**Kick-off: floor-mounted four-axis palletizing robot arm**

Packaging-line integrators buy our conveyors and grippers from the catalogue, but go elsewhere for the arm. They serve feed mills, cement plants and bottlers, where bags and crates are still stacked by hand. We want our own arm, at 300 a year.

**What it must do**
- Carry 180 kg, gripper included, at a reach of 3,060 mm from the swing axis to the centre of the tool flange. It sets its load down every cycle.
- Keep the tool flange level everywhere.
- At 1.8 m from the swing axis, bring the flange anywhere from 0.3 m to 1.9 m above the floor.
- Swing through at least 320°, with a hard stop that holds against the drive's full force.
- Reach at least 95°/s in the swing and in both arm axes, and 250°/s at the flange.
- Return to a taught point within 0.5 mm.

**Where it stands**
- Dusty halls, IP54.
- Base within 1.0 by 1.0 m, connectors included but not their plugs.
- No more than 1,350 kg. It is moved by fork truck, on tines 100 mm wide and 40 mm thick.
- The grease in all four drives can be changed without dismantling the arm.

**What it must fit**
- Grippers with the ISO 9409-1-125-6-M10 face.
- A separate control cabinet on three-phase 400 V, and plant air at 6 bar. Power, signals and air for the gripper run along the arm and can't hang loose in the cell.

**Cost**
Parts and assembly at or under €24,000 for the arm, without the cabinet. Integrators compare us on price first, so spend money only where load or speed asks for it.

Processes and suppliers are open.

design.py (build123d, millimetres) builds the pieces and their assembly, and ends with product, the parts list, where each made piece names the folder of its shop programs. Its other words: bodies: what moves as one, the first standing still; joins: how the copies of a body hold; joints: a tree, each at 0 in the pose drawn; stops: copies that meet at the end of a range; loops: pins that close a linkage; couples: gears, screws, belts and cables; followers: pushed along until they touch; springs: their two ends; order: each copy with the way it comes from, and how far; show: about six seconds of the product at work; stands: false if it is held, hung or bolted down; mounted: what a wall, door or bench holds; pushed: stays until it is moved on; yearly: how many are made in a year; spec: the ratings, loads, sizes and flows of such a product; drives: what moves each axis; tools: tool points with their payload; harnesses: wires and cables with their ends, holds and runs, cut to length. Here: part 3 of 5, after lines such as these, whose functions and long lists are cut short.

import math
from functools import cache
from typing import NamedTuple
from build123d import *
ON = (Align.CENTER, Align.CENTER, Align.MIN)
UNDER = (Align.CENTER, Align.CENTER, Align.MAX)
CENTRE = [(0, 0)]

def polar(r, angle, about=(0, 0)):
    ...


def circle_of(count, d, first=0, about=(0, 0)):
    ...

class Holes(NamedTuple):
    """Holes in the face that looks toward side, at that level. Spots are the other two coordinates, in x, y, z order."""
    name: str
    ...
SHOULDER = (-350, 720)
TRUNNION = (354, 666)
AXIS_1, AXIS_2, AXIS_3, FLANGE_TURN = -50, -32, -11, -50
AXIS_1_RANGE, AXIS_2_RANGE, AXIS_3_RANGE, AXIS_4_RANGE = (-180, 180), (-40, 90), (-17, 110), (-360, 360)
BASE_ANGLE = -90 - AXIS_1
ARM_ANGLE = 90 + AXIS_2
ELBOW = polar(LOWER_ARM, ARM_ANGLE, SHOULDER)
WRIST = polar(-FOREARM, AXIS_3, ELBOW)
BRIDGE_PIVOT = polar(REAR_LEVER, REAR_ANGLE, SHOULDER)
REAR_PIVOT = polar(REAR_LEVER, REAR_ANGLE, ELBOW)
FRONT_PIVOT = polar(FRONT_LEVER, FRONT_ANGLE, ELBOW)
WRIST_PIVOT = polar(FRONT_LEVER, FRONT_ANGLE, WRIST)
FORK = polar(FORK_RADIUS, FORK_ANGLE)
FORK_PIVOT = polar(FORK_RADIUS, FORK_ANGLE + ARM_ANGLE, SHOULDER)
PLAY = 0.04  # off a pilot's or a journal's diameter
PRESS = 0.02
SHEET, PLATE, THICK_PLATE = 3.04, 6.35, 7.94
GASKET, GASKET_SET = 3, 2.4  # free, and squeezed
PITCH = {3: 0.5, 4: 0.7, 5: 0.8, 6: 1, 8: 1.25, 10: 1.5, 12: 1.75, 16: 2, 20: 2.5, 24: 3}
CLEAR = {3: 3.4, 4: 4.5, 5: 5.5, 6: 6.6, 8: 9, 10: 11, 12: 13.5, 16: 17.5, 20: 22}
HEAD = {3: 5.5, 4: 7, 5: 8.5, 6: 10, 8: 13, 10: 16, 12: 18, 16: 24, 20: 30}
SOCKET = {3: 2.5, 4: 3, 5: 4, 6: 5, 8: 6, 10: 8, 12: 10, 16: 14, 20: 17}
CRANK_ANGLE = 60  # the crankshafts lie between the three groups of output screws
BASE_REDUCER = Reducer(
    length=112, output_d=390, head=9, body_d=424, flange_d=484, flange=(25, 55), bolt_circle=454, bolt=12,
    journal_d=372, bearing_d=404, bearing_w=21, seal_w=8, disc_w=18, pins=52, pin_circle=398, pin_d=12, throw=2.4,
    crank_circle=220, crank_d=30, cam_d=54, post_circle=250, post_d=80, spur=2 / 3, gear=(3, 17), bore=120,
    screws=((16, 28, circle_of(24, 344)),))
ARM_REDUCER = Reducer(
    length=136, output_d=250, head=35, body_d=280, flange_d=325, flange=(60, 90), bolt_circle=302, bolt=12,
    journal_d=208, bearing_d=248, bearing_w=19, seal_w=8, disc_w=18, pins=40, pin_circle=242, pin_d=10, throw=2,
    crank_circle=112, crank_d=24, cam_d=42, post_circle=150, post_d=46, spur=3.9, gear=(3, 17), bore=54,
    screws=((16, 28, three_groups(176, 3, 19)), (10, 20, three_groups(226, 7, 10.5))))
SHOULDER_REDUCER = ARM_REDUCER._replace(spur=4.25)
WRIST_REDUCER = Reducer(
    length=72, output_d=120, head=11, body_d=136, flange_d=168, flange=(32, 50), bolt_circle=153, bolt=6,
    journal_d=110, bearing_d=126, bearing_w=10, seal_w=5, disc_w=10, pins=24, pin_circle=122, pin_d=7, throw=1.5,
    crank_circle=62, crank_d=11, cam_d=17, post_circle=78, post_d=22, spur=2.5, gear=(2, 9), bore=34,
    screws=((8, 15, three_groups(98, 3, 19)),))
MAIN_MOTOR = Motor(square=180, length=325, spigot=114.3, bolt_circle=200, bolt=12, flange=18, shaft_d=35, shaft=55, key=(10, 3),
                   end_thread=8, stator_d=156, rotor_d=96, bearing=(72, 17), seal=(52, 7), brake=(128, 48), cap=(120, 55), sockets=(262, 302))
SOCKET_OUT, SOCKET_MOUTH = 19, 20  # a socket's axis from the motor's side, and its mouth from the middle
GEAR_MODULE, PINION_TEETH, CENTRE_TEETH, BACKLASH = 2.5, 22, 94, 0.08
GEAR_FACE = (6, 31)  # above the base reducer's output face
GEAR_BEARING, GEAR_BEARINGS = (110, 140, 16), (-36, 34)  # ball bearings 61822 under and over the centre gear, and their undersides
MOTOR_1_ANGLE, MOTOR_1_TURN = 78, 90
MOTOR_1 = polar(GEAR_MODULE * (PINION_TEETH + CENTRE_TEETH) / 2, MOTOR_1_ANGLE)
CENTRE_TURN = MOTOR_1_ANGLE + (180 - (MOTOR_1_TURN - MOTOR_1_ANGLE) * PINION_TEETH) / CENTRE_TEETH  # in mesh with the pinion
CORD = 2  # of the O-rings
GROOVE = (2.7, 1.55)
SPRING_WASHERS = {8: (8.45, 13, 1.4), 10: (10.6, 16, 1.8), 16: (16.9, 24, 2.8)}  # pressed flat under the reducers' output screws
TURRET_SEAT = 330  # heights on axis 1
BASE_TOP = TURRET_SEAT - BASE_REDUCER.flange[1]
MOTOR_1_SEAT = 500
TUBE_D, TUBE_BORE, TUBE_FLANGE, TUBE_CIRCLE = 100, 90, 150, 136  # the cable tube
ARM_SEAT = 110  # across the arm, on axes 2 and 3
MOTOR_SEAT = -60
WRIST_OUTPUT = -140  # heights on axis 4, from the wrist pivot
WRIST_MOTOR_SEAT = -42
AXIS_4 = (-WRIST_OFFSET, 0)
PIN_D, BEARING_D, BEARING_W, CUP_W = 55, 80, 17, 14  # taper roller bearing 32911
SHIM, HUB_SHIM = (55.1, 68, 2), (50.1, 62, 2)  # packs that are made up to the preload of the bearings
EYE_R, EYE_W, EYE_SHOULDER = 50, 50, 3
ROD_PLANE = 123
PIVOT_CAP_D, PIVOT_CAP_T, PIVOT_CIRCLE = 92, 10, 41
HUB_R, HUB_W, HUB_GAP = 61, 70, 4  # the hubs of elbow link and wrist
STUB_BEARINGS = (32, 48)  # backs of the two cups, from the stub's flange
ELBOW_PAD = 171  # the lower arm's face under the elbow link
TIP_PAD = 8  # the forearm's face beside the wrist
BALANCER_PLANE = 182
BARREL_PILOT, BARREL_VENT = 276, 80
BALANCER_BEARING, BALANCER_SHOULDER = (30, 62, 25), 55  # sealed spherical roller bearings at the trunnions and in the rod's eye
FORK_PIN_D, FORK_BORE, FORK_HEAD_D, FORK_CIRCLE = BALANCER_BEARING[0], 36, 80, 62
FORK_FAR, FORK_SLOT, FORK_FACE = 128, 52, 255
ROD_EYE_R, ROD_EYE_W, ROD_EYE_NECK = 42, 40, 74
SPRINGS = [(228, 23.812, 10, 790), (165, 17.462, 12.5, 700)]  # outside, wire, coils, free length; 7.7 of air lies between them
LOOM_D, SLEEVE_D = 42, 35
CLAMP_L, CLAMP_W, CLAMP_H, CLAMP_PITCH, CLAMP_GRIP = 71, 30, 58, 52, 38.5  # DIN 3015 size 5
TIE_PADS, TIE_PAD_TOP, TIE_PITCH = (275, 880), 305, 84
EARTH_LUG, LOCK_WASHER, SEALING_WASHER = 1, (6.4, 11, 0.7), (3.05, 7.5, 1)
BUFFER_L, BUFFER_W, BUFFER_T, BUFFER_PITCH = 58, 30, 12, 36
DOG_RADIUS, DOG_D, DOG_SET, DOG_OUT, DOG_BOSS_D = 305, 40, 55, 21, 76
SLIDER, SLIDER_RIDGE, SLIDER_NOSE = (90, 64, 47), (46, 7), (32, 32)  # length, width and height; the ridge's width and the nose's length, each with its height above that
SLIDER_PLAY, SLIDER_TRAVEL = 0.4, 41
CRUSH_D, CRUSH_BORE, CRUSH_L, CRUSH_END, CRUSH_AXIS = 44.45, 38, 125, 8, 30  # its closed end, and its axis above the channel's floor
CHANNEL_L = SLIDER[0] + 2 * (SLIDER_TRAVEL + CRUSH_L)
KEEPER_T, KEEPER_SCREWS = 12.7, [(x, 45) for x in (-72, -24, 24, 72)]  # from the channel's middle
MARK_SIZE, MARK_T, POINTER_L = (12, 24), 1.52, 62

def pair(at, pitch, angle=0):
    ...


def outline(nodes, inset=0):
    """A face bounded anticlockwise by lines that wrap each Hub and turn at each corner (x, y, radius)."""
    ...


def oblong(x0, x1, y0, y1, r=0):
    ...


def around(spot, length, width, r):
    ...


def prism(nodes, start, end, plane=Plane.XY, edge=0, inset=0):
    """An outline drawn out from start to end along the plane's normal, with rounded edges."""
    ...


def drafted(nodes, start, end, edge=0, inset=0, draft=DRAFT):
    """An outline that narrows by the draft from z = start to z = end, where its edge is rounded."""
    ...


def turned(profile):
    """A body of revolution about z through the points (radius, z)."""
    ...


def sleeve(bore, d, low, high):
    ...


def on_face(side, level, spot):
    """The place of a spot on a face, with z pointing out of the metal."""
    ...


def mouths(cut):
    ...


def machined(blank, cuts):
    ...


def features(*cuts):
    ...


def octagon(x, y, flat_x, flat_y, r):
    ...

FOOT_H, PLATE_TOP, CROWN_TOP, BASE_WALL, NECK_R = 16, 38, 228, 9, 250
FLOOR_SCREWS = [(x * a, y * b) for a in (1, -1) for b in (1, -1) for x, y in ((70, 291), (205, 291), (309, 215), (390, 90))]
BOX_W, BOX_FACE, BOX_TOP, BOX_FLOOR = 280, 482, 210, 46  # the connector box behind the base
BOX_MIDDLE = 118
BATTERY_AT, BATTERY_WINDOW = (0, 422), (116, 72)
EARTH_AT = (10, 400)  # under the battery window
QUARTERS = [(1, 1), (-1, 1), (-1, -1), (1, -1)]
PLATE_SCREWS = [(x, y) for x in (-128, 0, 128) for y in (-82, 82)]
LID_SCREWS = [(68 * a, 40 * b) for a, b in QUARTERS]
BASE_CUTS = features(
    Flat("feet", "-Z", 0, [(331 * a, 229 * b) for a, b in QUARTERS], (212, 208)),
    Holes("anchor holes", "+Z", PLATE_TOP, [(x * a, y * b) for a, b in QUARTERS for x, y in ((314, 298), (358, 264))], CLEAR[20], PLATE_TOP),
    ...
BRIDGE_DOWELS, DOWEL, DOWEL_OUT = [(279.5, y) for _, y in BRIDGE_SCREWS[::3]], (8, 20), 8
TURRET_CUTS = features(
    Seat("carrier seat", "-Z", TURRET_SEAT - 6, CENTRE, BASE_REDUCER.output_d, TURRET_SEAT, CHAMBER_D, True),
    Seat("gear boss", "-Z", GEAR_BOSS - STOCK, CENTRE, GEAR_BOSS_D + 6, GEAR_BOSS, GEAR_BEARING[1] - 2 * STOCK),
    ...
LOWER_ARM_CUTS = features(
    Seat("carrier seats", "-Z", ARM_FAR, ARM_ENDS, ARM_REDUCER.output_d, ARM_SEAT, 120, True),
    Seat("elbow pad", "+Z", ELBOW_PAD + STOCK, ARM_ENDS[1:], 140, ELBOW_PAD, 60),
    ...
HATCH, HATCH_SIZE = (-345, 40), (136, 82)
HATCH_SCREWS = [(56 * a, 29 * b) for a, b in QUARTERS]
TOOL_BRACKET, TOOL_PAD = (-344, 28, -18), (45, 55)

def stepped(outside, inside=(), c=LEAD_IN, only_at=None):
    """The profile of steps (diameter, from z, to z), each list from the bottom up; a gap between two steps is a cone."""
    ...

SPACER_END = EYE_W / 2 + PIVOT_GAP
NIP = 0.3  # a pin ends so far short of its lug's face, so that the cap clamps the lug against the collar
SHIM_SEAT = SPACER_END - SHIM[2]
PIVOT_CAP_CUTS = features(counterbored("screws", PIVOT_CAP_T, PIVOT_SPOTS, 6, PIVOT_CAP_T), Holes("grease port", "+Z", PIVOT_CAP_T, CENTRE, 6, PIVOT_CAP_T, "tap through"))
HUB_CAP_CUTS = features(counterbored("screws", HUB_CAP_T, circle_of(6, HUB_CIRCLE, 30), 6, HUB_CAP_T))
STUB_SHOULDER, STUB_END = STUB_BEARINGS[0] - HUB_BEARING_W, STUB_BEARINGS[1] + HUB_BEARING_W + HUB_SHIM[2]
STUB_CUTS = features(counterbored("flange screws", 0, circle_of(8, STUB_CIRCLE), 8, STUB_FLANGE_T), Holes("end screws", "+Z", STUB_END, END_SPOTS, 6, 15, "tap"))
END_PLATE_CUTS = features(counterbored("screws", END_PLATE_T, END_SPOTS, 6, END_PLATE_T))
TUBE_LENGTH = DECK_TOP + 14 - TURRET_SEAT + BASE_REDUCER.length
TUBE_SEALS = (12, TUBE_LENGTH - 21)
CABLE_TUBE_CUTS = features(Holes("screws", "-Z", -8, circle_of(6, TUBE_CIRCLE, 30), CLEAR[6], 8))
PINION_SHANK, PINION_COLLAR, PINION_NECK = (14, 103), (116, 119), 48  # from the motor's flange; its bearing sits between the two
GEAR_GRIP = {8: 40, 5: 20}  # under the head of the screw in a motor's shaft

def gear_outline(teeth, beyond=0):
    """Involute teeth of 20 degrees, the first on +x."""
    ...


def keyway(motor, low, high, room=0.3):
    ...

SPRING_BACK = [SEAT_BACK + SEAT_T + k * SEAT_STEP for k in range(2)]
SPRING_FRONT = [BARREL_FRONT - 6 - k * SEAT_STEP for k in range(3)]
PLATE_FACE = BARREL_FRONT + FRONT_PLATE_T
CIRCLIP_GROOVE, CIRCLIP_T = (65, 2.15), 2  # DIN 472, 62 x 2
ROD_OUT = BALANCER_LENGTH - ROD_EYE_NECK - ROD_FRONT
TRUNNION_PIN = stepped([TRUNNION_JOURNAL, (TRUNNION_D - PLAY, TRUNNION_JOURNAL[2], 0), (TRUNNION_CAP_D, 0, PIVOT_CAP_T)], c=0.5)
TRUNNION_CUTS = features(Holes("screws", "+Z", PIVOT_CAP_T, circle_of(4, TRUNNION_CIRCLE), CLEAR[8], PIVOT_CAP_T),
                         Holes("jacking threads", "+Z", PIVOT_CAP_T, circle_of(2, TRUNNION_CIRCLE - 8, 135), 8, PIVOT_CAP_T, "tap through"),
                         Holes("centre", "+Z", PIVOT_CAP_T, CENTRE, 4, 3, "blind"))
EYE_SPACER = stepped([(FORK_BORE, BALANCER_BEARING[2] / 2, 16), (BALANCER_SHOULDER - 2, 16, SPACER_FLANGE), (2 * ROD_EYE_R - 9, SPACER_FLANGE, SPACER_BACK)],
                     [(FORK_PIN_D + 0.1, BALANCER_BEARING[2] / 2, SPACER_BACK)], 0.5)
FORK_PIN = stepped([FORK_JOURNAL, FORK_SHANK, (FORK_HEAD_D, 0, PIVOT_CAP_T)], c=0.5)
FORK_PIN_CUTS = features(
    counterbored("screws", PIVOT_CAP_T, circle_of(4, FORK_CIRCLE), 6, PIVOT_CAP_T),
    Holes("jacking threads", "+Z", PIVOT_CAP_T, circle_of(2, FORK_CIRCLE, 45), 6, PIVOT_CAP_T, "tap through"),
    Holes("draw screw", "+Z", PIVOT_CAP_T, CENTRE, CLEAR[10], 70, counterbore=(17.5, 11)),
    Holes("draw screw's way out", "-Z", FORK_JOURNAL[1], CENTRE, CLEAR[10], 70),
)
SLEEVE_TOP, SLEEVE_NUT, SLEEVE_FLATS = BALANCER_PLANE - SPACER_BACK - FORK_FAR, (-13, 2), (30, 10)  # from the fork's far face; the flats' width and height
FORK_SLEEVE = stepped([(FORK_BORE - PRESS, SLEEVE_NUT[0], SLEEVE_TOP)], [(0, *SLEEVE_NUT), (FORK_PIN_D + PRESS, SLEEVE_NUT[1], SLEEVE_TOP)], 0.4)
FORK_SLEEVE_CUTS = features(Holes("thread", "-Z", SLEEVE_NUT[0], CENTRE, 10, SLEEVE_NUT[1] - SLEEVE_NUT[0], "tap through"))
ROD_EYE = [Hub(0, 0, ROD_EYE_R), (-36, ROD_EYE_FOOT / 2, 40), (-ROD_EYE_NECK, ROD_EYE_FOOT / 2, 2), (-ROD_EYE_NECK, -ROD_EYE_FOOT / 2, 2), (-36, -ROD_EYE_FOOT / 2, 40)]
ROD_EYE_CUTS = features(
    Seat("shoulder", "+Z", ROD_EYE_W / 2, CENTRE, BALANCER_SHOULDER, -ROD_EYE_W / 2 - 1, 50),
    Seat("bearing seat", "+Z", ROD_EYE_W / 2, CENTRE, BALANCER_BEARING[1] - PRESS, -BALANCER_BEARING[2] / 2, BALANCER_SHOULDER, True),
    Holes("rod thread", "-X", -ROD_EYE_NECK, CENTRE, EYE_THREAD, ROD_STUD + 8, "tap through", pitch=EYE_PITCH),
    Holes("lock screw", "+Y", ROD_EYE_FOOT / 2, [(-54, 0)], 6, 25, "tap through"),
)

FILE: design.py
def make_rod_eye():
    with BuildPart() as eye:
        add(prism(ROD_EYE, -ROD_EYE_W / 2, ROD_EYE_W / 2))
        add(sleeve(0, CIRCLIP_GROOVE[0], BALANCER_BEARING[2] / 2, BALANCER_BEARING[2] / 2 + CIRCLIP_GROOVE[1]), mode=Mode.SUBTRACT)
    return machined(eye.part, ROD_EYE_CUTS)


def make_trunnion():
    return machined(turned(TRUNNION_PIN), TRUNNION_CUTS)


def make_fork_pin():
    return machined(turned(FORK_PIN), FORK_PIN_CUTS)


def make_eye_spacer():
    return turned(EYE_SPACER)


def make_fork_sleeve():
    with BuildPart() as nut:
        add(turned(FORK_SLEEVE))
        with Locations(*[(0, a * (SLEEVE_FLATS[0] / 2 + 5), SLEEVE_NUT[0]) for a in (1, -1)]):
            Box(FORK_BORE, 10, SLEEVE_FLATS[1], align=ON, mode=Mode.SUBTRACT)
    return machined(nut.part, FORK_SLEEVE_CUTS)


def spring_length(k):
    return SPRING_FRONT[k] - SPRING_BACK[k] - ROD_OUT


def make_spring(k):
    outside, wire = SPRINGS[k][:2]
    return sleeve(outside - 2 * wire, outside, 0, spring_length(k))


# ---------------------------------------------------------------- dog, slider and crush tube of the axis 1 stop
STOP_DOG = stepped([(DOG_D + 3 * PRESS, -DOG_SET, DOG_OUT)], c=1)
STOP_DOG_CUTS = features(Holes("puller thread", "+Z", DOG_OUT, CENTRE, 8, 14, "tap"), Holes("vent", "-Z", -DOG_SET, CENTRE, 6.8, DOG_SET + DOG_OUT - 14))
CRUSH_TUBE = stepped([(CRUSH_D, 0, CRUSH_L - 8), (CRUSH_D - 3, CRUSH_L)], [(0, 0, CRUSH_END), (CRUSH_BORE, CRUSH_END, CRUSH_L)], 0.5, only_at=0)  # its thinned mouth starts the first fold
CRUSH_TUBE_CUTS = features(Holes("thread", "-Z", 0, CENTRE, 8, CRUSH_END, "tap through"))
SLIDER_TIERS = [(around((0, 0), SLIDER[0], SLIDER[1] - SLIDER_PLAY, 3), 0, SLIDER[2] - SLIDER_PLAY),  # foot, ridge and nose
                (around((0, 0), SLIDER[0], SLIDER_RIDGE[0], 3), SLIDER[2] - SLIDER_PLAY, SLIDER[2] + SLIDER_RIDGE[1]),
                (around((0, 0), SLIDER_NOSE[0], SLIDER_RIDGE[0], 3), SLIDER[2] + SLIDER_RIDGE[1], SLIDER[2] + SLIDER_NOSE[1])]


def make_stop_dog():
    return machined(turned(STOP_DOG), STOP_DOG_CUTS)


def make_crush_tube():
    return machined(turned(CRUSH_TUBE), CRUSH_TUBE_CUTS)


def make_stop_slider():
    with BuildPart() as slider:
        add([prism(*tier) for tier in SLIDER_TIERS])
    return slider.part


# ---------------------------------------------------------------- sheet pieces
class Blank(NamedTuple):
    """A flat piece: its outline, plain holes (diameter, spots), windows and tapped holes (thread, pitch, spots)."""
    thick: float
    edge: list
    holes: list = []
    windows: list = []
    tapped: list = []


PANEL_SOCKETS = {"Power socket": ((-45, 0), 130), "Signal socket": ((20, 0), 103)}  # places and screw pitches of the sizes 24B and 16B
AIR_INLET, PANEL_THREAD, PANEL_HOLE, PANEL_NUT = (-98, -30), (16, 1), 16.5, (22, 5)
BOARD_SIZE, BOARD_T, BOARD_HOLES, STANDOFF = (104, 62), 1.6, [(47 * a, 26 * b) for a, b in QUARTERS], 12
CELL_X, CELL_Y = 11, 11  # the plus ends of the two cell holders
HOLDER_HOLES = [(CELL_X - x, a * CELL_Y + y) for a in (1, -1) for x, y in ((2.75, -6), (49.25, 6))]
BRACKET_CLAMP = (46, 66)
CONNECTOR_PLATE = Blank(PLATE, around((0, 0), BOX_W - 2, 184, 12), [(CLEAR[6], PLATE_SCREWS), (PANEL_HOLE, [AIR_INLET])],
                        [around(at, 35, pitch - 17, 2) for at, pitch in PANEL_SOCKETS.values()],
                        [(4, PITCH[4], [(at[0] + 16 * a, pitch / 2 * b) for at, pitch in PANEL_SOCKETS.values() for a, b in QUARTERS])])
STOP_KEEPER = Blank(KEEPER_T, oblong(-92, 92, SLIDER_RIDGE[0] / 2 + 1, 62, 5), [(CLEAR[12], KEEPER_SCREWS)])
FLOOR_PLATE = Blank(SHEET, octagon(401, 302, 231, 144, 27), [(CLEAR[6], FLOOR_SCREWS)])  # bedded in sealant
GLIDE_SHEET = Blank(1.5, octagon(374, 275, 219, 131, 20))  # under the loom's loop
PLATE_GASKET = Blank(GASKET, CONNECTOR_PLATE.edge, CONNECTOR_PLATE.holes[:1], [around((0, 0), BOX_W - 42, 146, 10)])
BATTERY_LID = Blank(SHEET, around((0, 0), 156, 100, 10), [(CLEAR[6], LID_SCREWS), (CLEAR[3], BOARD_HOLES)])
LID_GASKET = Blank(GASKET, BATTERY_LID.edge, BATTERY_LID.holes[:1], [around((0, 0), *BATTERY_WINDOW, 8)])
HATCH_COVER = Blank(SHEET, around((0, 0), *HATCH_SIZE, 10), [(CLEAR[6], HATCH_SCREWS)])
TIE_TONGUE, TIE_AT = 120, (34, 104)
TIE_PLATE = Blank(PLATE, [(-14, -54, 8), (14, -54, 8), (14, -14, 8), (TIE_TONGUE, -14, 6), (TIE_TONGUE, 14, 6), (14, 14, 8), (14, 54, 8), (-14, 54, 8)],
                  [(CLEAR[6], pair((0, 0), TIE_PITCH, 90))])
CLAMP_BRACKET = Blank(THICK_PLATE, [(-30, -13, 6), (30, -13, 6), (82, 50, 6), (82, 81, 6), (10, 81, 6), (-30, 14, 6)], [(CLEAR[6], pair((0, 0), 36))], [],
                      [(6, PITCH[6], pair(BRACKET_CLAMP, CLAMP_PITCH))])
SHELF_W, SHELF_LOW, SHELF_TOP, SHELF_OUT, SHELF_BEND = 68, -26, 55, 62, 6.5
COUPLER_AT, TOOL_SOCKET_AT = (18, 34), (-15, 34)  # across the shelf, and out from the drum


def flat_piece(blank):
    with BuildPart() as piece:
        with BuildSketch():
            add(outline(blank.edge))
            for window in blank.windows:
                add(outline(window), mode=Mode.SUBTRACT)
            for d, *_, spots in blank.holes + blank.tapped:
                with Locations(*spots):
                    Circle(d / 2, mode=Mode.SUBTRACT)
        extrude(amount=blank.thick)
    return piece.part


def make_connector_plate():
    return flat_piece(CONNECTOR_PLATE)


def make_stop_keeper():
    return flat_piece(STOP_KEEPER)


def make_floor_plate():
    return flat_piece(FLOOR_PLATE)


def make_glide_sheet():
    return flat_piece(GLIDE_SHEET)


def make_plate_gasket():
    return flat_piece(PLATE_GASKET)


def make_battery_lid():
    return flat_piece(BATTERY_LID)


def make_lid_gasket():
    return flat_piece(LID_GASKET)


def make_hatch_cover():
    return flat_piece(HATCH_COVER)


def make_tie_plate():
    return flat_piece(TIE_PLATE)


def make_clamp_bracket():
    return flat_piece(CLAMP_BRACKET)


def make_battery_board():
    return flat_piece(Blank(BOARD_T, around((0, 0), *BOARD_SIZE, 0), [(3.2, BOARD_HOLES), (2.6, HOLDER_HOLES)]))


def scribed_plate(length):
    with BuildPart() as mark:
        Box(MARK_SIZE[0], length, MARK_T, align=ON)
        with Locations((0, 0, MARK_T)):
            Box(0.2, length - 4, 0.3, align=UNDER, mode=Mode.SUBTRACT)
    return mark.part


def make_zero_mark():
    return scribed_plate(MARK_SIZE[1])


def make_zero_pointer():
    return scribed_plate(POINTER_L)


def make_tool_bracket():
    """Its upright leg lies on z = 0, with y upward; the shelf stands out along z."""
    inside = SHELF_TOP - PLATE
    section = [(SHELF_LOW, 0, 0), (SHELF_TOP, 0, SHELF_BEND + PLATE), (SHELF_TOP, SHELF_OUT, 0), (inside, SHELF_OUT, 0), (inside, PLATE, SHELF_BEND), (SHELF_LOW, PLATE, 0)]
    with BuildPart() as bracket:
        add(prism(section, -SHELF_W / 2, SHELF_W / 2, Plane.YZ))
        with Locations(*pair((0, 0), 30, 90)):
            Cylinder(CLEAR[6] / 2, PLATE, align=ON, mode=Mode.SUBTRACT)
        with BuildSketch(Plane.XZ.offset(-SHELF_TOP)):
            with Locations(COUPLER_AT, TOOL_SOCKET_AT):
                Circle(PANEL_HOLE / 2)
        extrude(amount=PLATE, mode=Mode.SUBTRACT)
    return bracket.part


# ---------------------------------------------------------------- bought: cycloidal reducers
def pillars(spots, d, low, high):
    pillar = sleeve(0, d, low, high)
    return [Pos(*spot) * pillar for spot in spots]


def case_groove(unit):
    return -unit.flange[1] - 9


def face_groove(unit):
    return unit.output_d - 6.4


def sun_d(unit):
    return unit.crank_circle / (1 + unit.spur)


def make_reducer_case(unit):
    nose, front, back, end = -unit.head - 1, -unit.flange[0], -unit.flange[1], 2 - unit.length
    ring = (-unit.disc_end - 1, 1 - unit.disc_top)
    with BuildPart() as case:
        add(turned(stepped([(unit.body_d - PLAY, end, back), (unit.flange_d, back, front), (unit.body_d - PLAY, front, nose)],
                           [(unit.bearing_d, end, ring[0]), (unit.pin_circle, *ring), (unit.bearing_d, ring[1], nose)], 0.5)))
        add(pillars(circle_of(unit.pins, unit.pin_circle, 90), unit.pin_d, -unit.disc_end, -unit.disc_top))
        add(pillars(unit.case_spots, CLEAR[unit.bolt], back, front), mode=Mode.SUBTRACT)
        add(sleeve(unit.body_d - 2 * GROOVE[1], unit.body_d + 1, case_groove(unit) - GROOVE[0] / 2, case_groove(unit) + GROOVE[0] / 2), mode=Mode.SUBTRACT)
    return case.part


def make_reducer_carrier(unit):
    cranks, pocket = circle_of(3, unit.crank_circle, CRANK_ANGLE), -unit.gear[1] - 1
    collar, lip, hollow = unit.journal_d + 4, -unit.disc_end - 1 - unit.bearing_w, unit is BASE_REDUCER
    with BuildPart() as carrier:
        add(turned(stepped([(unit.journal_d - PLAY, 0.5 - unit.disc_top, PLAY - unit.bearing_top), (collar, PLAY - unit.bearing_top, -unit.head), (unit.output_d - PLAY, -unit.head, 0)],
                           [(unit.bore, 0.5 - unit.disc_top, 0)], 0.5)))
        add(turned(stepped([(collar, -unit.length, lip - PLAY), (unit.journal_d - PLAY, lip - PLAY, -unit.disc_end - 0.5)],
                           [(TUBE_D if hollow else unit.bore, -unit.length, -unit.disc_end - 0.5)], 0.5)))
        add(pillars(circle_of(3, unit.post_circle), unit.post_d, -unit.disc_end - 2, 2 - unit.disc_top))
        cuts = pillars(cranks, unit.crank_d, -unit.length, 0) + pillars(cranks, sun_d(unit) * unit.spur + 2, pocket, 0)
        cuts.append(sleeve(face_groove(unit) - GROOVE[0], face_groove(unit) + GROOVE[0], -GROOVE[1], 0))
        for thread, depth, spots in unit.screws:
            cuts += pillars(spots, thread, -depth, 0)
        if hollow:
            cuts += [sleeve(0, GEAR_BEARING[1], GEAR_BEARINGS[0], 0), sleeve(0, GEAR_BEARING[1] - 9, GEAR_BEARINGS[0] - 1, 0), *pillars(CABLE_TUBE_CUTS["screws"].spots, 6, -unit.length, 15 - unit.length)]
        add(cuts, mode=Mode.SUBTRACT)
    return carrier.part


def make_crankshaft(unit):
    with BuildPart() as crank:
        add(sleeve(0, unit.crank_d - 2 * PLAY, 2 - unit.length, -unit.gear[1]))
        add(sleeve(0, sun_d(unit) * unit.spur - 0.2, -unit.gear[1], -unit.gear[0]))  # its spur gear, at the pitch circle
        add(Pos(0, unit.throw) * sleeve(0, unit.cam_d - 2 * PLAY, -unit.disc_top - unit.disc_w - 0.4, 0.4 - unit.disc_top))
        add(Pos(0, -unit.throw) * sleeve(0, unit.cam_d - 2 * PLAY, -unit.disc_end - 0.4, 0.4 + unit.disc_w - unit.disc_end))
    return crank.part


def make_cycloid_disc(unit):
    """One lobe fewer than the case has pins; a root lies on +y."""
    n, big, pin, lobes = unit.pins, unit.pin_circle / 2, unit.pin_d / 2 + 0.2, unit.pins - 1
    points = []
    for k in range(8 * lobes + 1):
        t = 2 * math.pi * k / (8 * lobes)
        lean = math.atan2(math.sin(-lobes * t), big / (unit.throw * n) - math.cos(lobes * t))
        points.append(Vector(-big * math.sin(t) + pin * math.sin(t + lean) + unit.throw * math.sin(n * t),
                             big * math.cos(t) - pin * math.cos(t + lean) - unit.throw * math.cos(n * t)))
    rim = Wire([Edge.make_spline(points[8 * k:8 * k + 9], [points[8 * j].rotate(Axis.Z, 90).normalized() for j in (k, k + 1)]) for k in range(lobes)])
    holes = [(unit.bore + 2 * unit.throw, CENTRE), (unit.cam_d, circle_of(3, unit.crank_circle, CRANK_ANGLE)), (unit.post_d + 2 * unit.throw + 1, circle_of(3, unit.post_circle))]
    with BuildPart() as disc:
        face = Face(rim, [Pos(*spot) * Wire.make_circle(d / 2) for d, spots in holes for spot in spots])
        extrude(Pos(0, 0, -unit.disc_w / 2) * face, amount=unit.disc_w, dir=(0, 0, 1))
    return disc.part


def make_main_bearing(unit):
    return turned(stepped([(unit.bearing_d, 0, unit.bearing_w)], [(unit.journal_d, 0, unit.bearing_w)], 0.4))


def make_reducer_seal(unit):
    return make_lip_seal(unit.journal_d + 4, unit.bearing_d, unit.seal_w)


def make_input_gear(unit, motor, seat):
    """Keyed to the motor, whose flange lies seat under the output face."""
    end = motor.shaft - seat
    head = end + GEAR_GRIP[motor.end_thread]
    with BuildPart() as gear:
        add(turned(stepped([(unit.bore - 3, 8 - seat, end + 5), (sun_d(unit) - 0.2, end + 5, -unit.gear[0])],
                           [(motor.shaft_d, 8 - seat, end), (CLEAR[motor.end_thread], end, head), (HEAD[motor.end_thread] + 1.5, head, -unit.gear[0])], 0.4)))
        add(keyway(motor, -seat, end - 4), mode=Mode.SUBTRACT)
    return gear.part


def make_centre_gear():
    unit, (low, high), journal, wide = BASE_REDUCER, GEAR_BEARINGS, GEAR_BEARING[0] - PLAY, GEAR_BEARING[2]
    with BuildPart() as gear:
        extrude(Pos(0, 0, GEAR_FACE[0]) * gear_outline(CENTRE_TEETH), amount=GEAR_FACE[1] - GEAR_FACE[0], dir=(0, 0, 1))
        add(turned(stepped([(journal, low, low + wide + PLAY), (journal + 6, low + wide + PLAY, -unit.gear[1] - 0.9), (sun_d(unit) - 0.2, -unit.gear[1] - 0.9, GEAR_FACE[1]),
                            (journal + 6, GEAR_FACE[1], high - PLAY), (journal, high - PLAY, high + wide)], c=0.4)))
        add(sleeve(0, TUBE_D + 2, -100, 100), mode=Mode.SUBTRACT)
    return gear.part

# ---------------------------------------------------------------- bought: servo motors
def motor_room(motor):
    """Ends of the room between the shields, and the brake's front."""
    rear = motor.bearing[1] + 3 - motor.length
    return rear, -motor.bearing[1] - 3, rear + motor.brake[1]


def motor_socket(motor, k):
    """The mouth of the power or the encoder socket; z is the way the plug comes out."""
    return Plane((motor.square / 2 + SOCKET_OUT, SOCKET_MOUTH, -motor.sockets[k]), (1, 0, 0), (0, -1, 0)).location


def make_motor_housing(motor):
    half, (rear, front, _) = motor.square / 2, motor_room(motor)
    notch = motor.spots[0][0] - HEAD[motor.bolt] / 2 - 2.5
    quarter = [(half, notch, 4), (notch, notch, 8), (notch, half, 4)]
    section = [(*polar(math.hypot(x, y), math.degrees(math.atan2(y, x)) + turn), r) for turn in (0, 90, 180, 270) for x, y, r in quarter]
    with BuildPart() as housing:
        add(prism(oblong(-half, half, -half, half, 18), -motor.flange, 0))
        add([prism(section, front - 14, -motor.flange), prism(section, -motor.sockets[0] + 22, front - 14, inset=1), prism(section, -motor.length, -motor.sockets[0] + 22)])
        add(turned(stepped([(motor.spigot - PLAY, -2, 6)], c=0.5)))
        for k, d in enumerate((26, 20)):  # angled sockets
            add(motor_socket(motor, k) * (prism(oblong(-SOCKET_OUT - 2, d / 2 + 1, -d / 2 - 1, d / 2 + 1, 5), -d - 16, -14) + [sleeve(d - 3, d, -14, 0), sleeve(0, d - 8, -14, -1)]))
        add([sleeve(0, motor.stator_d, rear, front), sleeve(0, motor.bearing[0], 3 - motor.length, -3), sleeve(0, motor.shaft_d + 1, -motor.length, 6), sleeve(0, motor.seal[0], 6 - motor.seal[1], 6),
             sleeve(motor.spigot - 2 * GROOVE[1], motor.spigot + 1, 3 - GROOVE[0] / 2, 3 + GROOVE[0] / 2), *pillars(motor.spots, CLEAR[motor.bolt], -motor.flange, 0)], mode=Mode.SUBTRACT)
    return housing.part


def make_motor_stator(motor):
    _, front, brake = motor_room(motor)
    ends = (brake + 2, brake + 16, front - 16, front - 2)
    return turned(stepped([(motor.stator_d - 12, *ends[:2]), (motor.stator_d, *ends[1:3]), (motor.stator_d - 12, *ends[2:])],
                          [(motor.rotor_d + 10, *ends[:2]), (motor.rotor_d + 2, *ends[1:3]), (motor.rotor_d + 10, *ends[2:])], 1.5))


def make_motor_rotor(motor):
    rear, front, brake = motor_room(motor)
    journal, collar = motor.shaft_d - PLAY, motor.shaft_d + 6
    with BuildPart() as rotor:
        add(turned(stepped([(9, -motor.length - 16, -motor.length), (journal, -motor.length, rear + PLAY), (collar, rear + PLAY, brake + 16),
                            (motor.rotor_d, brake + 16, front - 16), (collar, front - 16, front - PLAY), (journal, front - PLAY, motor.shaft)], c=0.5)))
        add(keyway(motor, 10, motor.shaft - 8, 0))
        add(sleeve(0, motor.end_thread, motor.shaft - 19, motor.shaft), mode=Mode.SUBTRACT)
    return rotor.part


def make_motor_bearing(motor):
    return turned(stepped([(motor.bearing[0], 0, motor.bearing[1])], [(motor.shaft_d, 0, motor.bearing[1])], 0.5))


def make_motor_seal(motor):
    return make_lip_seal(motor.shaft_d, *motor.seal)


def make_motor_brake(motor):
    rear, _, front = motor_room(motor)
    d = motor.brake[0]
    return turned(stepped([(d, rear, front - 10), (d - 14, front - 10, front - 5), (d, front - 5, front)], [(motor.shaft_d + 7, rear, front)], 0.5))


def make_encoder():
    return turned(stepped([(46, -26, -6), (56, -6, 0)], [(0, -26, -18), (10, -18, 0)], 0.5))


def make_encoder_cap(motor):
    d, high = motor.cap
    with BuildPart() as cap:
        Cylinder(d / 2, high, align=UNDER)
        fillet(cap.edges().sort_by(Axis.Z)[0], 8)
        Cylinder(d / 2 - 4, high - 4, align=UNDER, mode=Mode.SUBTRACT)
    return cap.part


# ---------------------------------------------------------------- bought: standard parts
@cache
def make_screw(d, length):
    with BuildPart() as screw:
        add(turned(stepped([(d, -length, 0), (HEAD[d], 0, d)], c=d / 16)))
        with BuildSketch(Plane.XY.offset(d)):
            RegularPolygon(SOCKET[d] / 2, 6, major_radius=False)
        extrude(amount=-0.55 * d, mode=Mode.SUBTRACT)
    return screw.part


def make_button_screw():
    """M6 x 16."""
    with BuildPart() as screw:
        with BuildSketch(Plane.XZ):
            with BuildLine():
                Polyline((2.4, 3.3), (0, 3.3), (0, -16), (3, -16), (3, 0), (5.25, 0), (5.25, 0.5))
                RadiusArc((5.25, 0.5), (2.4, 3.3), -6)
            make_face()
        revolve(axis=Axis.Z)
        with BuildSketch(Plane.XY.offset(3.3)):
            RegularPolygon(2, 6, major_radius=False)
        extrude(amount=-2.1, mode=Mode.SUBTRACT)
    return screw.part


def make_dowel(d, length):
    return turned(stepped([(d, 0, length)]))


def make_plug(d, length):
    with BuildPart() as plug:
        add(turned(stepped([(d, -length, 0)], c=0.5)))
        with BuildSketch():
            RegularPolygon(d / 4, 6, major_radius=False)
        extrude(amount=-length / 2, mode=Mode.SUBTRACT)
    return plug.part


def make_hexagon(flats, high, bore):
    with BuildPart() as nut:
        with BuildSketch():
            RegularPolygon(flats / 2, 6, major_radius=False)
            Circle(bore / 2, mode=Mode.SUBTRACT)
        extrude(amount=high)
    return nut.part


RACEWAY = (35.2, 38)  # radii at the back and the front of a cup


def make_bearing_cup(width):
    return turned([(RACEWAY[0], 0), (BEARING_D / 2 - 0.6, 0), (BEARING_D / 2, 0.6), (BEARING_D / 2, width), (RACEWAY[1], width)])


def make_bearing_cone(bore, width, cup):
    r, rollers = bore / 2, [(RACEWAY[0] - PLAY + (RACEWAY[1] - RACEWAY[0]) * z / cup, z) for z in (1, cup - 1)]
    return turned([(r, 0), (r + 3.5, 0), (r + 3.5, 2), *rollers, (r + 6, cup), (r + 6, width), (r + 1, width), (r, width - 1)])


def raceway(bore, d, width, play=0):
    """The inner ring's outside: two lands, and the track between them."""
    land = bore + (d - bore) / 4
    return [(land + 2 * play, 0, width / 4 + play), (land - 3 + 2 * play, width / 4 + play, 3 * width / 4 - play), (land + 2 * play, 3 * width / 4 - play, width)]


def make_inner_ring(bore, d, width):
    return turned(stepped(raceway(bore, d, width), [(bore, 0, width)], 0.4))


def make_outer_ring(bore, d, width):
    """With the rolling elements and both seals."""
    with BuildPart() as ring:
        add(turned(stepped([(d, 0, width)], raceway(bore, d, width, PLAY), 0.4)))
        add([sleeve(0, d - (d - bore) / 4, z - 0.8, z + 0.8) for z in (0, width)], mode=Mode.SUBTRACT)
    return ring.part


def make_circlip():
    r = CIRCLIP_GROOVE[0] / 2
    with BuildPart() as clip:
        with BuildSketch():
            Circle(r)
            with Locations((0, -1)):
                Circle(r - 4.5, mode=Mode.SUBTRACT)
            with Locations(*pair((0, 5 - r), 14)):
                Circle(3)
                Circle(1.25, mode=Mode.SUBTRACT)
            Rectangle(9, 2 * r, align=(Align.CENTER, Align.MAX), mode=Mode.SUBTRACT)
        extrude(amount=CIRCLIP_T)
    return clip.part


def make_lip_seal(bore, d, width):
    """Its lip is drawn as it stands free, narrower than the shaft."""
    r, h = bore / 2, (d - bore) / 2
    return turned([(r + a * h, b * width) for a, b in ((0.2, 0), (1, 0), (1, 1), (0.75, 1), (0.75, 0.3), (0.35, 0.3), (0.35, 0.9), (0.2, 0.9), (-0.13, 0.75), (-0.13, 0.6), (0.2, 0.3))])


def make_o_ring(bore):
    with BuildPart() as ring:
        Torus((bore + CORD) / 2, CORD / 2)
    return ring.part


def make_bush(bore, d, length):
    # Wrapped bushes and the rims of lip seals are sold oversize for their press fit, and are drawn as fitted
    return sleeve(bore, d, 0, length)


def make_vent_cap():
    """Its barb snaps in behind the barrel's end wall."""
    r = BARREL_VENT / 2 - 0.2
    return turned([(3, -6), (r + 5, -6), (r + 5, -2.3), (r, -2.3), (r, 11.3), (r + 0.7, 11.3), (r - 0.5, 16), (r - 1.5, 16), (r - 1.5, -4), (3, -4)])


def make_tube_boot():
    """Its skirt is clipped to the cable tube's end. Its soft neck only keeps dirt out: the greased loom turns freely in it."""
    skirt, neck = TUBE_D / 2 - 0.5, SLEEVE_D / 2 + 1
    return turned([(skirt, -12), (skirt + 3, -12), (skirt + 3, 3), (skirt - 6, 3), (neck + 2, 14), (neck + 2, 20), (neck, 20), (neck, 12), (skirt - 7, 0), (skirt, 0)])


def make_boot_clip():
    bore = TUBE_D + 4.8
    with BuildPart() as clip:
        add([sleeve(bore, bore + 1.6, 0, 9), prism(around((bore / 2 + 5.4, 0), 10, 20, 2), 0, 9)])
    return clip.part


def make_buffer():
    with BuildPart() as pad:
        add(drafted(around((0, 0), BUFFER_L, BUFFER_W, 5), 0, BUFFER_T, 2, draft=4))
        with Locations(*[(x, y, BUFFER_T) for x, y in pair((0, 0), BUFFER_PITCH)]):
            CounterBoreHole(CLEAR[6] / 2, 6, BUFFER_T - 3)
    return pad.part


def make_loom_clamp(bore):
    """It stands on z = 0, and the loom runs along y."""
    with BuildPart() as clamp:
        with BuildSketch(Plane.XZ):
            add(outline([(-CLAMP_L / 2, 0, 0), (CLAMP_L / 2, 0, 0), (CLAMP_L / 2, CLAMP_H, 16), (-CLAMP_L / 2, CLAMP_H, 16)]))
            with Locations((0, CLAMP_H / 2)):
                Circle(bore / 2, mode=Mode.SUBTRACT)
        extrude(amount=CLAMP_W / 2, both=True)
        with Locations(*[(x, y, CLAMP_H) for x, y in pair((0, 0), CLAMP_PITCH)]):
            CounterBoreHole(CLEAR[6] / 2, 5.5, CLAMP_H - CLAMP_GRIP)
    return clamp.part


def make_panel_socket(name):
    pitch = PANEL_SOCKETS[name][1]
    with BuildPart() as socket:
        add([prism(around((0, 0), 43, pitch + 10, 5), 0, 4), prism(around((0, 0), 41, pitch - 10, 5), 4, 29), prism(around((0, 0), 34, pitch - 25, 2), -20, 0)])
        add([prism(around((0, 0), 35, pitch - 17, 2), 16, 29), *pillars([(16 * a, pitch / 2 * b) for a, b in QUARTERS], CLEAR[4], 0, 4)], mode=Mode.SUBTRACT)
    return socket.part


def make_air_inlet():
    with BuildPart() as fitting:
        add([make_hexagon(PANEL_NUT[0], 8, 6), turned(stepped([(14, -22, -12), (PANEL_THREAD[0], -12, 0), (15, 0, 20)], [(6, -22, 20)], 0.3))])
    return fitting.part


def make_air_coupler():
    return turned(stepped([(14, -20, -12), (PANEL_THREAD[0], -12, 0), (26, 0, 52), (15, 52, 58), (22, 58, 92), (15, 92, 97), (23, 97, 132), (17, 132, 137), (21, 137, 144)],
                          [(6, -20, 144)], 0.4))


def make_tool_socket():
    return turned(stepped([(12, -24, -12), (PANEL_THREAD[0], -12, 0), (28, 0, 44)], [(0, -24, 30), (20, 30, 44)]))


# ---------------------------------------------------------------- places
def in_plane(at, angle=0, across=0):
    return Plane.XZ.location * Pos(*at, across) * Rot(0, 0, angle)


def up(z):
    return Pos(0, 0, z)


def point(place, *local):
    return [round(v, 3) for v in (place * Pos(*local) if local else place).position]


def heading(place, local=(0, 0, 1)):
    return [round(v, 6) for v in (place * Pos(*local)).position - place.position]


def seats(place, cut, lift=0):
    """Where the heads of screws bear: in the counterbores of these holes, or lift above them."""
    sunk = cut.counterbore[1] if cut.counterbore else 0
    return [place * mouth * up(lift - sunk) for mouth in mouths(cut)]


def between(place, cut):
    """The place midway between two holes, with x toward the first."""
    first, second = seats(place, cut)
    return Plane((first.position + second.position) / 2, first.position - second.position, heading(first)).location


FLIP = Rot(180, 0, 0)
AT_BASE, AT_TURRET, AT_BRIDGE = Rot(0, 0, BASE_ANGLE), Location(), in_plane((0, 0))
AT_ARM, AT_FOREARM, AT_LINK = in_plane(SHOULDER, ARM_ANGLE), in_plane(ELBOW, AXIS_3), in_plane(ELBOW)
AT_WRIST = Pos(WRIST[0], 0, WRIST[1])
AT_REAR_ROD, AT_UPPER_ROD = in_plane(BRIDGE_PIVOT, ARM_ANGLE, ROD_PLANE), in_plane(WRIST_PIVOT, AXIS_3, ROD_PLANE)
BALANCER_ANGLE = math.degrees(math.atan2(FORK_PIVOT[1] - TRUNNION[1], FORK_PIVOT[0] - TRUNNION[0]))
AT_BARREL = in_plane(TRUNNION, BALANCER_ANGLE, BALANCER_PLANE) * Plane.YZ.location
AT_ROD, AT_EYE = AT_BARREL * up(ROD_OUT), in_plane(FORK_PIVOT, BALANCER_ANGLE, BALANCER_PLANE)
AT_AXIS_1, AT_MOTOR_1 = up(TURRET_SEAT), Pos(*MOTOR_1, MOTOR_1_SEAT) * Rot(0, 0, MOTOR_1_TURN) * FLIP
AT_BOOT = AT_AXIS_1 * up(TUBE_LENGTH - BASE_REDUCER.length)
AT_AXIS_2, AT_MOTOR_2 = AT_ARM * up(ARM_SEAT), in_plane(SHOULDER, 90, MOTOR_SEAT)
AT_AXIS_3, AT_MOTOR_3 = in_plane(ELBOW, ARM_ANGLE, ARM_SEAT), in_plane(ELBOW, AXIS_3 - 90, MOTOR_SEAT)
FLANGE_ANGLE = -90 - FLANGE_TURN
AT_AXIS_4 = AT_WRIST * Pos(*AXIS_4, WRIST_OUTPUT) * Rot(0, 0, FLANGE_ANGLE) * FLIP
AT_MOTOR_4 = AT_WRIST * Pos(*AXIS_4, WRIST_MOTOR_SEAT) * FLIP
AT_PLATE = AT_BASE * Plane((0, BOX_FACE + GASKET_SET, BOX_MIDDLE), (-1, 0, 0), (0, 1, 0)).location
AT_LID = AT_BASE * Pos(*BATTERY_AT, BOX_TOP + GASKET_SET)
AT_EARTH = AT_BASE * Pos(*EARTH_AT, BOX_FLOOR + EARTH_LUG)
AT_STOP = AT_BASE * Pos(0, DOG_RADIUS, BASE_TOP - SLIDER[2])
AT_BOARD = AT_LID * up(-STANDOFF) * FLIP
AT_SHELF = AT_WRIST * Plane(TOOL_BRACKET, (0, -1, 0), (-1, 0, 0)).location
AT_COUPLER, AT_TOOL_SOCKET = (AT_SHELF * on_face("-Y", SHELF_TOP - PLATE, spot) for spot in (COUPLER_AT, TOOL_SOCKET_AT))
AT_TIES = [AT_ARM * Pos(x, 0, TIE_PAD_TOP) * Rot(0, 0, turn) for x, turn in zip(TIE_PADS, (180, 0))]
NEAR, FAR, ABOVE, BELOW = [0, -1, 0], [0, 1, 0], [0, 0, 1], [0, 0, -1]

# ---------------------------------------------------------------- order of assembly: each step also places its copies
places, bodies, joins, joints, couples, holds = {}, {"base": []}, [], [], [], {}


def fit(piece, body, *where):
    """Adds copies of a piece to a body, and gives their names."""
    known = places.setdefault(piece, [])
    names = [f"{piece}-{len(known) + k + 1}" for k in range(len(where))]
    known += where
    bodies.setdefault(body, []).extend(names)
    return names


def put(names, way=None, travel=0):
    return {"put": names, **({"from": way, "travel": travel} if way else {})}


def group(name, steps, way, travel):
    return [{"group": name, "steps": steps}, put([f"@{name}"], way, travel)]


def on(piece, body, place, travel=40, into=None, how="press", way=(0, 0, 1)):
    """A step that brings one copy along its own axis."""
    names = fit(piece, body, place)
    if into:
        joins.append([names[0], into, how])
    return put(names, heading(place, way), travel)


def screws(d, length, body, where, painted=False):
    """All are class 12.9, set with thread locker. painted: their heads get the arm's top coat."""
    return put(fit(f"{'Painted screw' if painted else 'Screw'} M{d}x{length}", body, *where), heading(where[0]), length + 70)


def output_screws(d, length, body, where, painted=False):
    """Tightened to 37 (M8), 73 (M10) or 319 N m (M16), with flange sealant round each hole in the joint's face."""
    return [put(fit(f"Spring washer M{d}", body, *where), heading(where[0]), 40), screws(d, length, body, [place * up(SPRING_WASHERS[d][2]) for place in where], painted)]


def zero_mark(body, piece, place):
    return on("Zero mark", body, place, 10, piece, "glue")


def bulkhead(piece, body, place):
    return [on(piece, body, place), on("Panel nut", body, place * up(-PLATE) * FLIP)]


def hinge(name, parent, body, place, **more):
    joints.append({"name": name, "type": "hinge", "on": parent, "moves": body, "at": point(place), "axis": heading(place), **more})


def o_ring(bore, body, place):
    return {"put": fit(f"O-ring {bore}x{CORD}", body, place), "in_place": "opened"}


def radial_ring(d):
    return round(d - 2 * GROOVE[1])


def reducer(name, unit, axis, place, case_turn, case_body, carrier_body, input_place, sense=1):
    """The steps that lay out one reducer with its O-rings. sense is -1 where the case is what the axis moves."""
    hollow, crank_turn = unit is BASE_REDUCER, unit.pins * case_turn
    case = place * Rot(0, 0, case_turn)
    parts = fit(f"{name} case", case_body, case) + fit(f"{name} carrier", carrier_body, place)
    parts += fit(f"{name} bearing", case_body, place * up(-unit.bearing_top - unit.bearing_w), place * up(-unit.disc_end - 1 - unit.bearing_w))
    parts += fit(f"{name} seal", case_body, place * up(-unit.head - 2) * FLIP)
    if hollow:
        parts += fit(f"{name} gear bearing", carrier_body, *[place * up(z) for z in GEAR_BEARINGS])
    input_body, cranks = "centre gear" if hollow else f"{axis} rotor", []
    gear = fit(f"{name} input gear", input_body, input_place)
    for k, spot in enumerate(circle_of(3, unit.crank_circle, CRANK_ANGLE), 1):
        body = f"{axis} crankshaft {k}"
        cranks += fit(f"{name} crankshaft", body, place * Pos(*spot) * Rot(0, 0, crank_turn))
        hinge(body, carrier_body, body, place * Pos(*spot, -unit.disc_top))
        couples.append({"follows": body, "drive": axis, "ratio": -sense * unit.pins, "between": [cranks[-1], *gear], "unit": True})
    for k, (z, side) in enumerate(((-unit.disc_top - unit.disc_w / 2, Location()), (unit.disc_w / 2 - unit.disc_end, FLIP))):
        body, centre = f"{axis} disc {k + 1}", place * Pos(*polar(unit.throw, crank_turn + 90 + 180 * k), z)
        parts += fit(f"{name} disc", body, centre * side)
        hinge(body, f"{axis} crankshaft 1", body, centre * Pos(*polar(unit.crank_circle / 2, CRANK_ANGLE)))
        couples.append({"follows": body, "drive": axis, "ratio": sense * unit.pins, "between": [parts[-1], parts[0]], "unit": True})
    hinge(input_body, carrier_body if hollow else case_body, input_body, place)
    couples.append({"follows": input_body, "drive": axis, "ratio": sense * (unit.pins * unit.spur + (not hollow)), "between": [*gear, cranks[0]], "unit": True})
    return [put(parts + cranks + gear), o_ring(radial_ring(unit.body_d), case_body, place * up(case_groove(unit))),
            o_ring(round(face_groove(unit) - CORD), carrier_body, place * up(CORD / 2 - GROOVE[1]))]


def motor(name, size, axis, place, body):
    rear, front, _ = motor_room(size)
    parts = [copy for part in ("housing", "stator", "brake") for copy in fit(f"{name} {part}", body, place)]
    parts += fit(f"{name} bearing", body, place * up(front), place * up(rear - size.bearing[1]))
    parts += [copy for part in ("encoder", "cap") for copy in fit(f"{name} {part}", body, place * up(-size.length))]
    parts += fit(f"{name} seal", body, place * up(6 - size.seal[1]))
    parts += fit(f"{name} rotor", f"{axis} rotor", place)
    return [put(parts), o_ring(radial_ring(size.spigot), body, place * up(3))]


def motor_screws(size, length, body, place):
    return screws(size.bolt, length, body, [place * Pos(*spot, -size.flange) * FLIP for spot in size.spots])


def gear_screw(size, axis, place):
    # The gear is screwed to the shaft on the bench, and goes in and out with its motor
    grip = GEAR_GRIP[size.end_thread]
    return screws(size.end_thread, grip + 5 * round(size.end_thread * 0.4), f"{axis} rotor", [place * up(size.shaft + grip)])


def case_screws(unit, length, body, place, cuts):
    return screws(unit.bolt, length, body, seats(place, cuts["case screws"], unit.flange[1] - unit.flange[0]), unit is WRIST_REDUCER)


def bearing(kind, place, housing, outer, shaft, inner):
    cup, cone = fit(f"{kind} bearing cup", outer, place) + fit(f"{kind} bearing cone", inner, place)
    joins.extend([[cup, housing, "press"], [cone, shaft, "press"]])
    return put([cup, cone], heading(place), 70)


def sealed_bearing(kind, place, outer, inner, into=None, onto=None, travel=50):
    """One ring is pressed into or onto a piece; the other is a sliding fit."""
    rings = fit(f"{kind} bearing outer ring", outer, place) + fit(f"{kind} bearing inner ring", inner, place)
    joins.append([rings[0], into, "press"] if into else [rings[1], onto, "press"])
    return put(rings, heading(place), travel)


def pivot_cap(end, body):
    return [on("Pivot cap", body, end, 15), screws(6, 16, body, seats(end, PIVOT_CAP_CUTS["screws"]), True), on("Pivot grease screw", body, end * up(PIVOT_CAP_T), 15)]


def rod_end(place, rod, rod_body, pin, lug_body):
    """Built and preloaded on the bench. The pin is pressed up to its collar into the inner cone, which a sleeve backs through the eye; it then stands out toward +z."""
    copy, back = f"{pin}-{len(places.get(pin, [])) + 1}", place * FLIP
    inner, outer = ([bearing("Pivot", side * up(EYE_SHOULDER / 2), rod, rod_body, copy, lug_body),
                     on("Pivot seal", rod_body, side * up(EYE_W / 2) * FLIP, into=rod, way=(0, 0, -1))] for side in (place, back))
    return [*inner, on(pin, lug_body, place * up(-SPACER_END), 70), *outer,
            on("Pivot spacer", lug_body, back), on("Shim pack", lug_body, back * up(SHIM_SEAT)), *pivot_cap(back * up(SPACER_END), lug_body)]


def lug_cap(place, length, body):
    return pivot_cap(place * up(length + NIP - SPACER_END), body)


def stub(place, body, length):
    return [on("Stub shaft", body, place), screws(8, length, body, seats(place, STUB_CUTS["flange screws"]))]


def hub_on_bench(place, hub, body, shaft, shaft_body):
    """Both cups are pressed in with the hub's other face on the anvil; the seal then keeps the back cone in."""
    return [on("Hub bearing cup", body, place * up(STUB_BEARINGS[1]), 70, hub),
            bearing("Hub", place * up(STUB_BEARINGS[0]) * FLIP, hub, body, shaft, shaft_body), on("Pivot seal", body, place * up(HUB_GAP + 1), into=hub, way=(0, 0, -1))]


def hub_front(place, shaft_turn, body, shaft, shaft_body):
    end, cap = place * up(STUB_END) * Rot(0, 0, shaft_turn), place * up(HUB_GAP + HUB_W)
    return [on("Hub bearing cone", shaft_body, place * up(STUB_BEARINGS[1]), 70, shaft),
            on("Hub shim pack", shaft_body, end * up(-HUB_SHIM[2])), on("End plate", shaft_body, end), screws(6, 16, shaft_body, seats(end, END_PLATE_CUTS["screws"])),
            on("Hub cap", body, cap), screws(6, 16, body, seats(cap, HUB_CAP_CUTS["screws"]), True)]


def clamp(hold, body, place, length=50, piece="Loom clamp"):
    # Its upper shell is lifted again to lay the loom in
    step = on(piece, body, place, 12)
    holds[hold] = {"by": step["put"][0], "at": point(place, 0, 0, CLAMP_H / 2), "along": heading(place, (0, 1, 0))}
    return [step, screws(6, length, body, [place * Pos(*spot, CLAMP_GRIP) for spot in pair((0, 0), CLAMP_PITCH)])]


def bracket_clamp(hold, body, place, cut):
    bracket = between(place, cut)
    return [on("Clamp bracket", body, bracket), screws(6, 20, body, seats(place, cut, THICK_PLATE)), *clamp(hold, body, bracket * Pos(*BRACKET_CLAMP, THICK_PLATE), 45)]


def buffer(body, place, cut):
    where = seats(place, cut, 3)
    return [on("Buffer", body, between(place, cut)), put(fit("Buffer screw", body, *where), heading(where[0]), 60)]


def grease_plugs(body, place, cut):
    where = seats(place, cut)
    return put(fit("Grease plug", body, *where), heading(where[0]), 20)


def arm_screws(end):
    large, small = (seats(AT_ARM, LOWER_ARM_CUTS[size]) for size in ("large screws", "small screws"))
    return [*output_screws(16, 70, "lower arm", large[9 * end:9 * end + 9], True), *output_screws(10, 65, "lower arm", small[21 * end:21 * end + 21], True)]


def span(limits, pose):
    return [limit - pose for limit in limits]


AT_ELBOW_STUB, AT_WRIST_STUB = in_plane(ELBOW, 0, ELBOW_PAD), in_plane(WRIST, 0, TIP_PAD)
AT_PIVOTS = [in_plane(at, 0, ROD_PLANE) for at in (BRIDGE_PIVOT, REAR_PIVOT, FRONT_PIVOT)] + [in_plane(WRIST_PIVOT, 0, ROD_PLANE) * FLIP]
AT_TRUNNIONS = [in_plane(TRUNNION, 0, BALANCER_PLANE) * side for side in (Location(), FLIP)]
AT_FORK_PIN = AT_ARM * Pos(*FORK, FORK_FACE)
ELBOW_SWEEP = 45  # the controller counts axis 3 from level and the hinge from the lower arm; with axis 2 here, their ranges are the same
SWING = span(AXIS_2_RANGE, AXIS_2)  # the parallelograms' pivots only follow axes 2 and 3
COUNTER_SWING = [-end for end in SWING[::-1]]

hinge("axis 1", "base", "turret", AT_AXIS_1, range=span(AXIS_1_RANGE, AXIS_1))
hinge("axis 2", "turret", "lower arm", AT_AXIS_2, range=span(AXIS_2_RANGE, AXIS_2))
hinge("axis 3", "lower arm", "forearm", AT_AXIS_3, range=span(AXIS_3_RANGE, AXIS_3 + ELBOW_SWEEP - AXIS_2), after={"axis 2": ELBOW_SWEEP - AXIS_2})
hinge("wrist pivot", "forearm", "wrist", AT_WRIST_STUB * up(HUB_W / 2), range=COUNTER_SWING)
hinge("axis 4", "wrist", "flange", AT_AXIS_4, range=span(AXIS_4_RANGE, FLANGE_TURN))
hinge("link pivot", "lower arm", "elbow link", AT_ELBOW_STUB * up(HUB_W / 2), range=COUNTER_SWING)
hinge("rear rod pivot", "turret", "rear rod", AT_PIVOTS[0], range=SWING)
hinge("upper rod pivot", "elbow link", "upper rod", AT_PIVOTS[2], range=SWING)
hinge("trunnions", "turret", "barrel", AT_TRUNNIONS[0], range=[-38, 2])
joints.append({"name": "balancer stroke", "type": "slide", "on": "barrel", "moves": "balancer rod", "at": point(AT_BARREL, 0, 0, PLATE_FACE), "axis": heading(AT_BARREL), "range": [-114, 90]})
joints.append({"name": "stop slide", "type": "slide", "on": "base", "moves": "stop slider", "at": point(AT_STOP, 0, 0, SLIDER[2] / 2), "axis": heading(AT_STOP, (1, 0, 0)),
               "range": [-SLIDER_TRAVEL, SLIDER_TRAVEL]})
hinge("axis 1 rotor", "turret", "axis 1 rotor", AT_MOTOR_1)

order = [
    # base and axis 1
    put(fit("Base", "base", AT_BASE)),
    *group("floor", [put(fit("Floor plate", "base", AT_BASE * up(FOOT_H - SHEET))), on("Glide sheet", "base", AT_BASE * up(FOOT_H), into="Floor plate-1", how="glue")], BELOW, 30),
    screws(6, 12, "base", seats(AT_BASE, BASE_CUTS["floor screws"], SHEET)),
    screws(20, 35, "base", seats(AT_BASE, BASE_CUTS["levelling screws"])),  # they keep the threads clean until the robot is set up
    on("Tube seal", "base", AT_BASE * up(BASE_CUTS["seal seat"].floor), 100, "Base-1"),
    on("Drain plug", "base", *seats(AT_BASE, BASE_CUTS["grease outlet"])),
    *[step for side, a in (("+X", 1), ("-X", -1)) for step in (
        put(fit("Crush tube", "base", AT_STOP * Pos(a * CHANNEL_L / 2, 0, CRUSH_AXIS) * Rot(0, -90 * a, 0)), ABOVE, 70),
        screws(8, 45, "base", seats(AT_BASE, BASE_CUTS[f"tube screw {side}"])))],
    on("Stop slider", "stop slider", AT_STOP * up(SLIDER_PLAY / 4), 70),
    *[on("Stop keeper", "base", AT_STOP * up(SLIDER[2]) * Rot(0, 0, turn)) for turn in (0, 180)],
    screws(12, 40, "base", seats(AT_BASE, BASE_CUTS["stop screws"], KEEPER_T)),
    *group("base reducer", [
        *reducer("Base reducer", BASE_REDUCER, "axis 1", AT_AXIS_1, BASE_ANGLE, "base", "turret", AT_AXIS_1 * Rot(0, 0, CENTRE_TURN)),
        *group("cable tube", [put(fit("Cable tube", "turret", AT_AXIS_1 * up(-BASE_REDUCER.length))),
                              *[o_ring(radial_ring(TUBE_D), "turret", AT_AXIS_1 * up(z - BASE_REDUCER.length)) for z in TUBE_SEALS]], BELOW, 220),
        screws(6, 20, "turret", seats(AT_AXIS_1 * up(-BASE_REDUCER.length), CABLE_TUBE_CUTS["screws"]))], ABOVE, 150),
    case_screws(BASE_REDUCER, 50, "base", AT_BASE, BASE_CUTS),
    *group("turret", [
        put(fit("Turret", "turret", AT_TURRET)),
        on("Stop dog", "turret", *mouths(TURRET_CUTS["dog bore"]), 70, "Turret-1"),
        *[on("Dowel", "turret", place, 30, "Turret-1") for place in seats(AT_TURRET, TURRET_CUTS["bridge dowels"], DOWEL_OUT - DOWEL[1])]], ABOVE, 150),
    *output_screws(16, 75, "turret", seats(AT_TURRET, TURRET_CUTS["carrier screws"])),
    on("Tube boot", "turret", AT_BOOT, 20, "Cable tube-1"),
    {"put": on("Boot clip", "turret", AT_BOOT * up(-11), into="Tube boot-1", how="clamp")["put"], "path": [[0, 0, 45], [0, -BALANCER_PLANE, 0], [0, 0, 500]]},
    grease_plugs("turret", AT_TURRET, TURRET_CUTS["grease port 1"]),
    grease_plugs("turret", AT_TURRET, TURRET_CUTS["grease port 2"]),
    *clamp("turret rear", "turret", between(AT_TURRET, TURRET_CUTS["rear clamp screws"]), piece="Trunk clamp"),
    *clamp("turret front", "turret", between(AT_TURRET, TURRET_CUTS["front clamp screws"])),
    *buffer("turret", AT_TURRET, TURRET_CUTS["front buffer screws"]),
    *buffer("turret", AT_TURRET, TURRET_CUTS["rear buffer screws"]),
    *group("motor 1", [*motor("Main motor", MAIN_MOTOR, "axis 1", AT_MOTOR_1, "turret"),
                       *group("pinion", [put(fit("Pinion", "axis 1 rotor", AT_MOTOR_1)),
                                         sealed_bearing("Pinion", AT_MOTOR_1 * up(PINION_COLLAR[0]) * FLIP, "turret", "axis 1 rotor", onto="Pinion-1", travel=110)], BELOW, 70),
                       gear_screw(MAIN_MOTOR, "axis 1", AT_MOTOR_1)], ABOVE, 200),
    motor_screws(MAIN_MOTOR, 35, "turret", AT_MOTOR_1),
    # axis 2
    *group("shoulder reducer", reducer("Shoulder reducer", SHOULDER_REDUCER, "axis 2", AT_AXIS_2, -ARM_ANGLE, "turret", "lower arm", AT_MOTOR_2 * up(ARM_SEAT - MOTOR_SEAT)), NEAR, 120),
    case_screws(ARM_REDUCER, 50, "turret", AT_TURRET, TURRET_CUTS),
    *group("motor 2", motor("Main motor", MAIN_MOTOR, "axis 2", AT_MOTOR_2, "turret"), FAR, 160),
    motor_screws(MAIN_MOTOR, 35, "turret", AT_MOTOR_2),
    gear_screw(MAIN_MOTOR, "axis 2", AT_MOTOR_2),
    on("Lower arm", "lower arm", AT_ARM, 120),
    *arm_screws(0),
    grease_plugs("lower arm", AT_ARM, LOWER_ARM_CUTS["shoulder grease port"]),
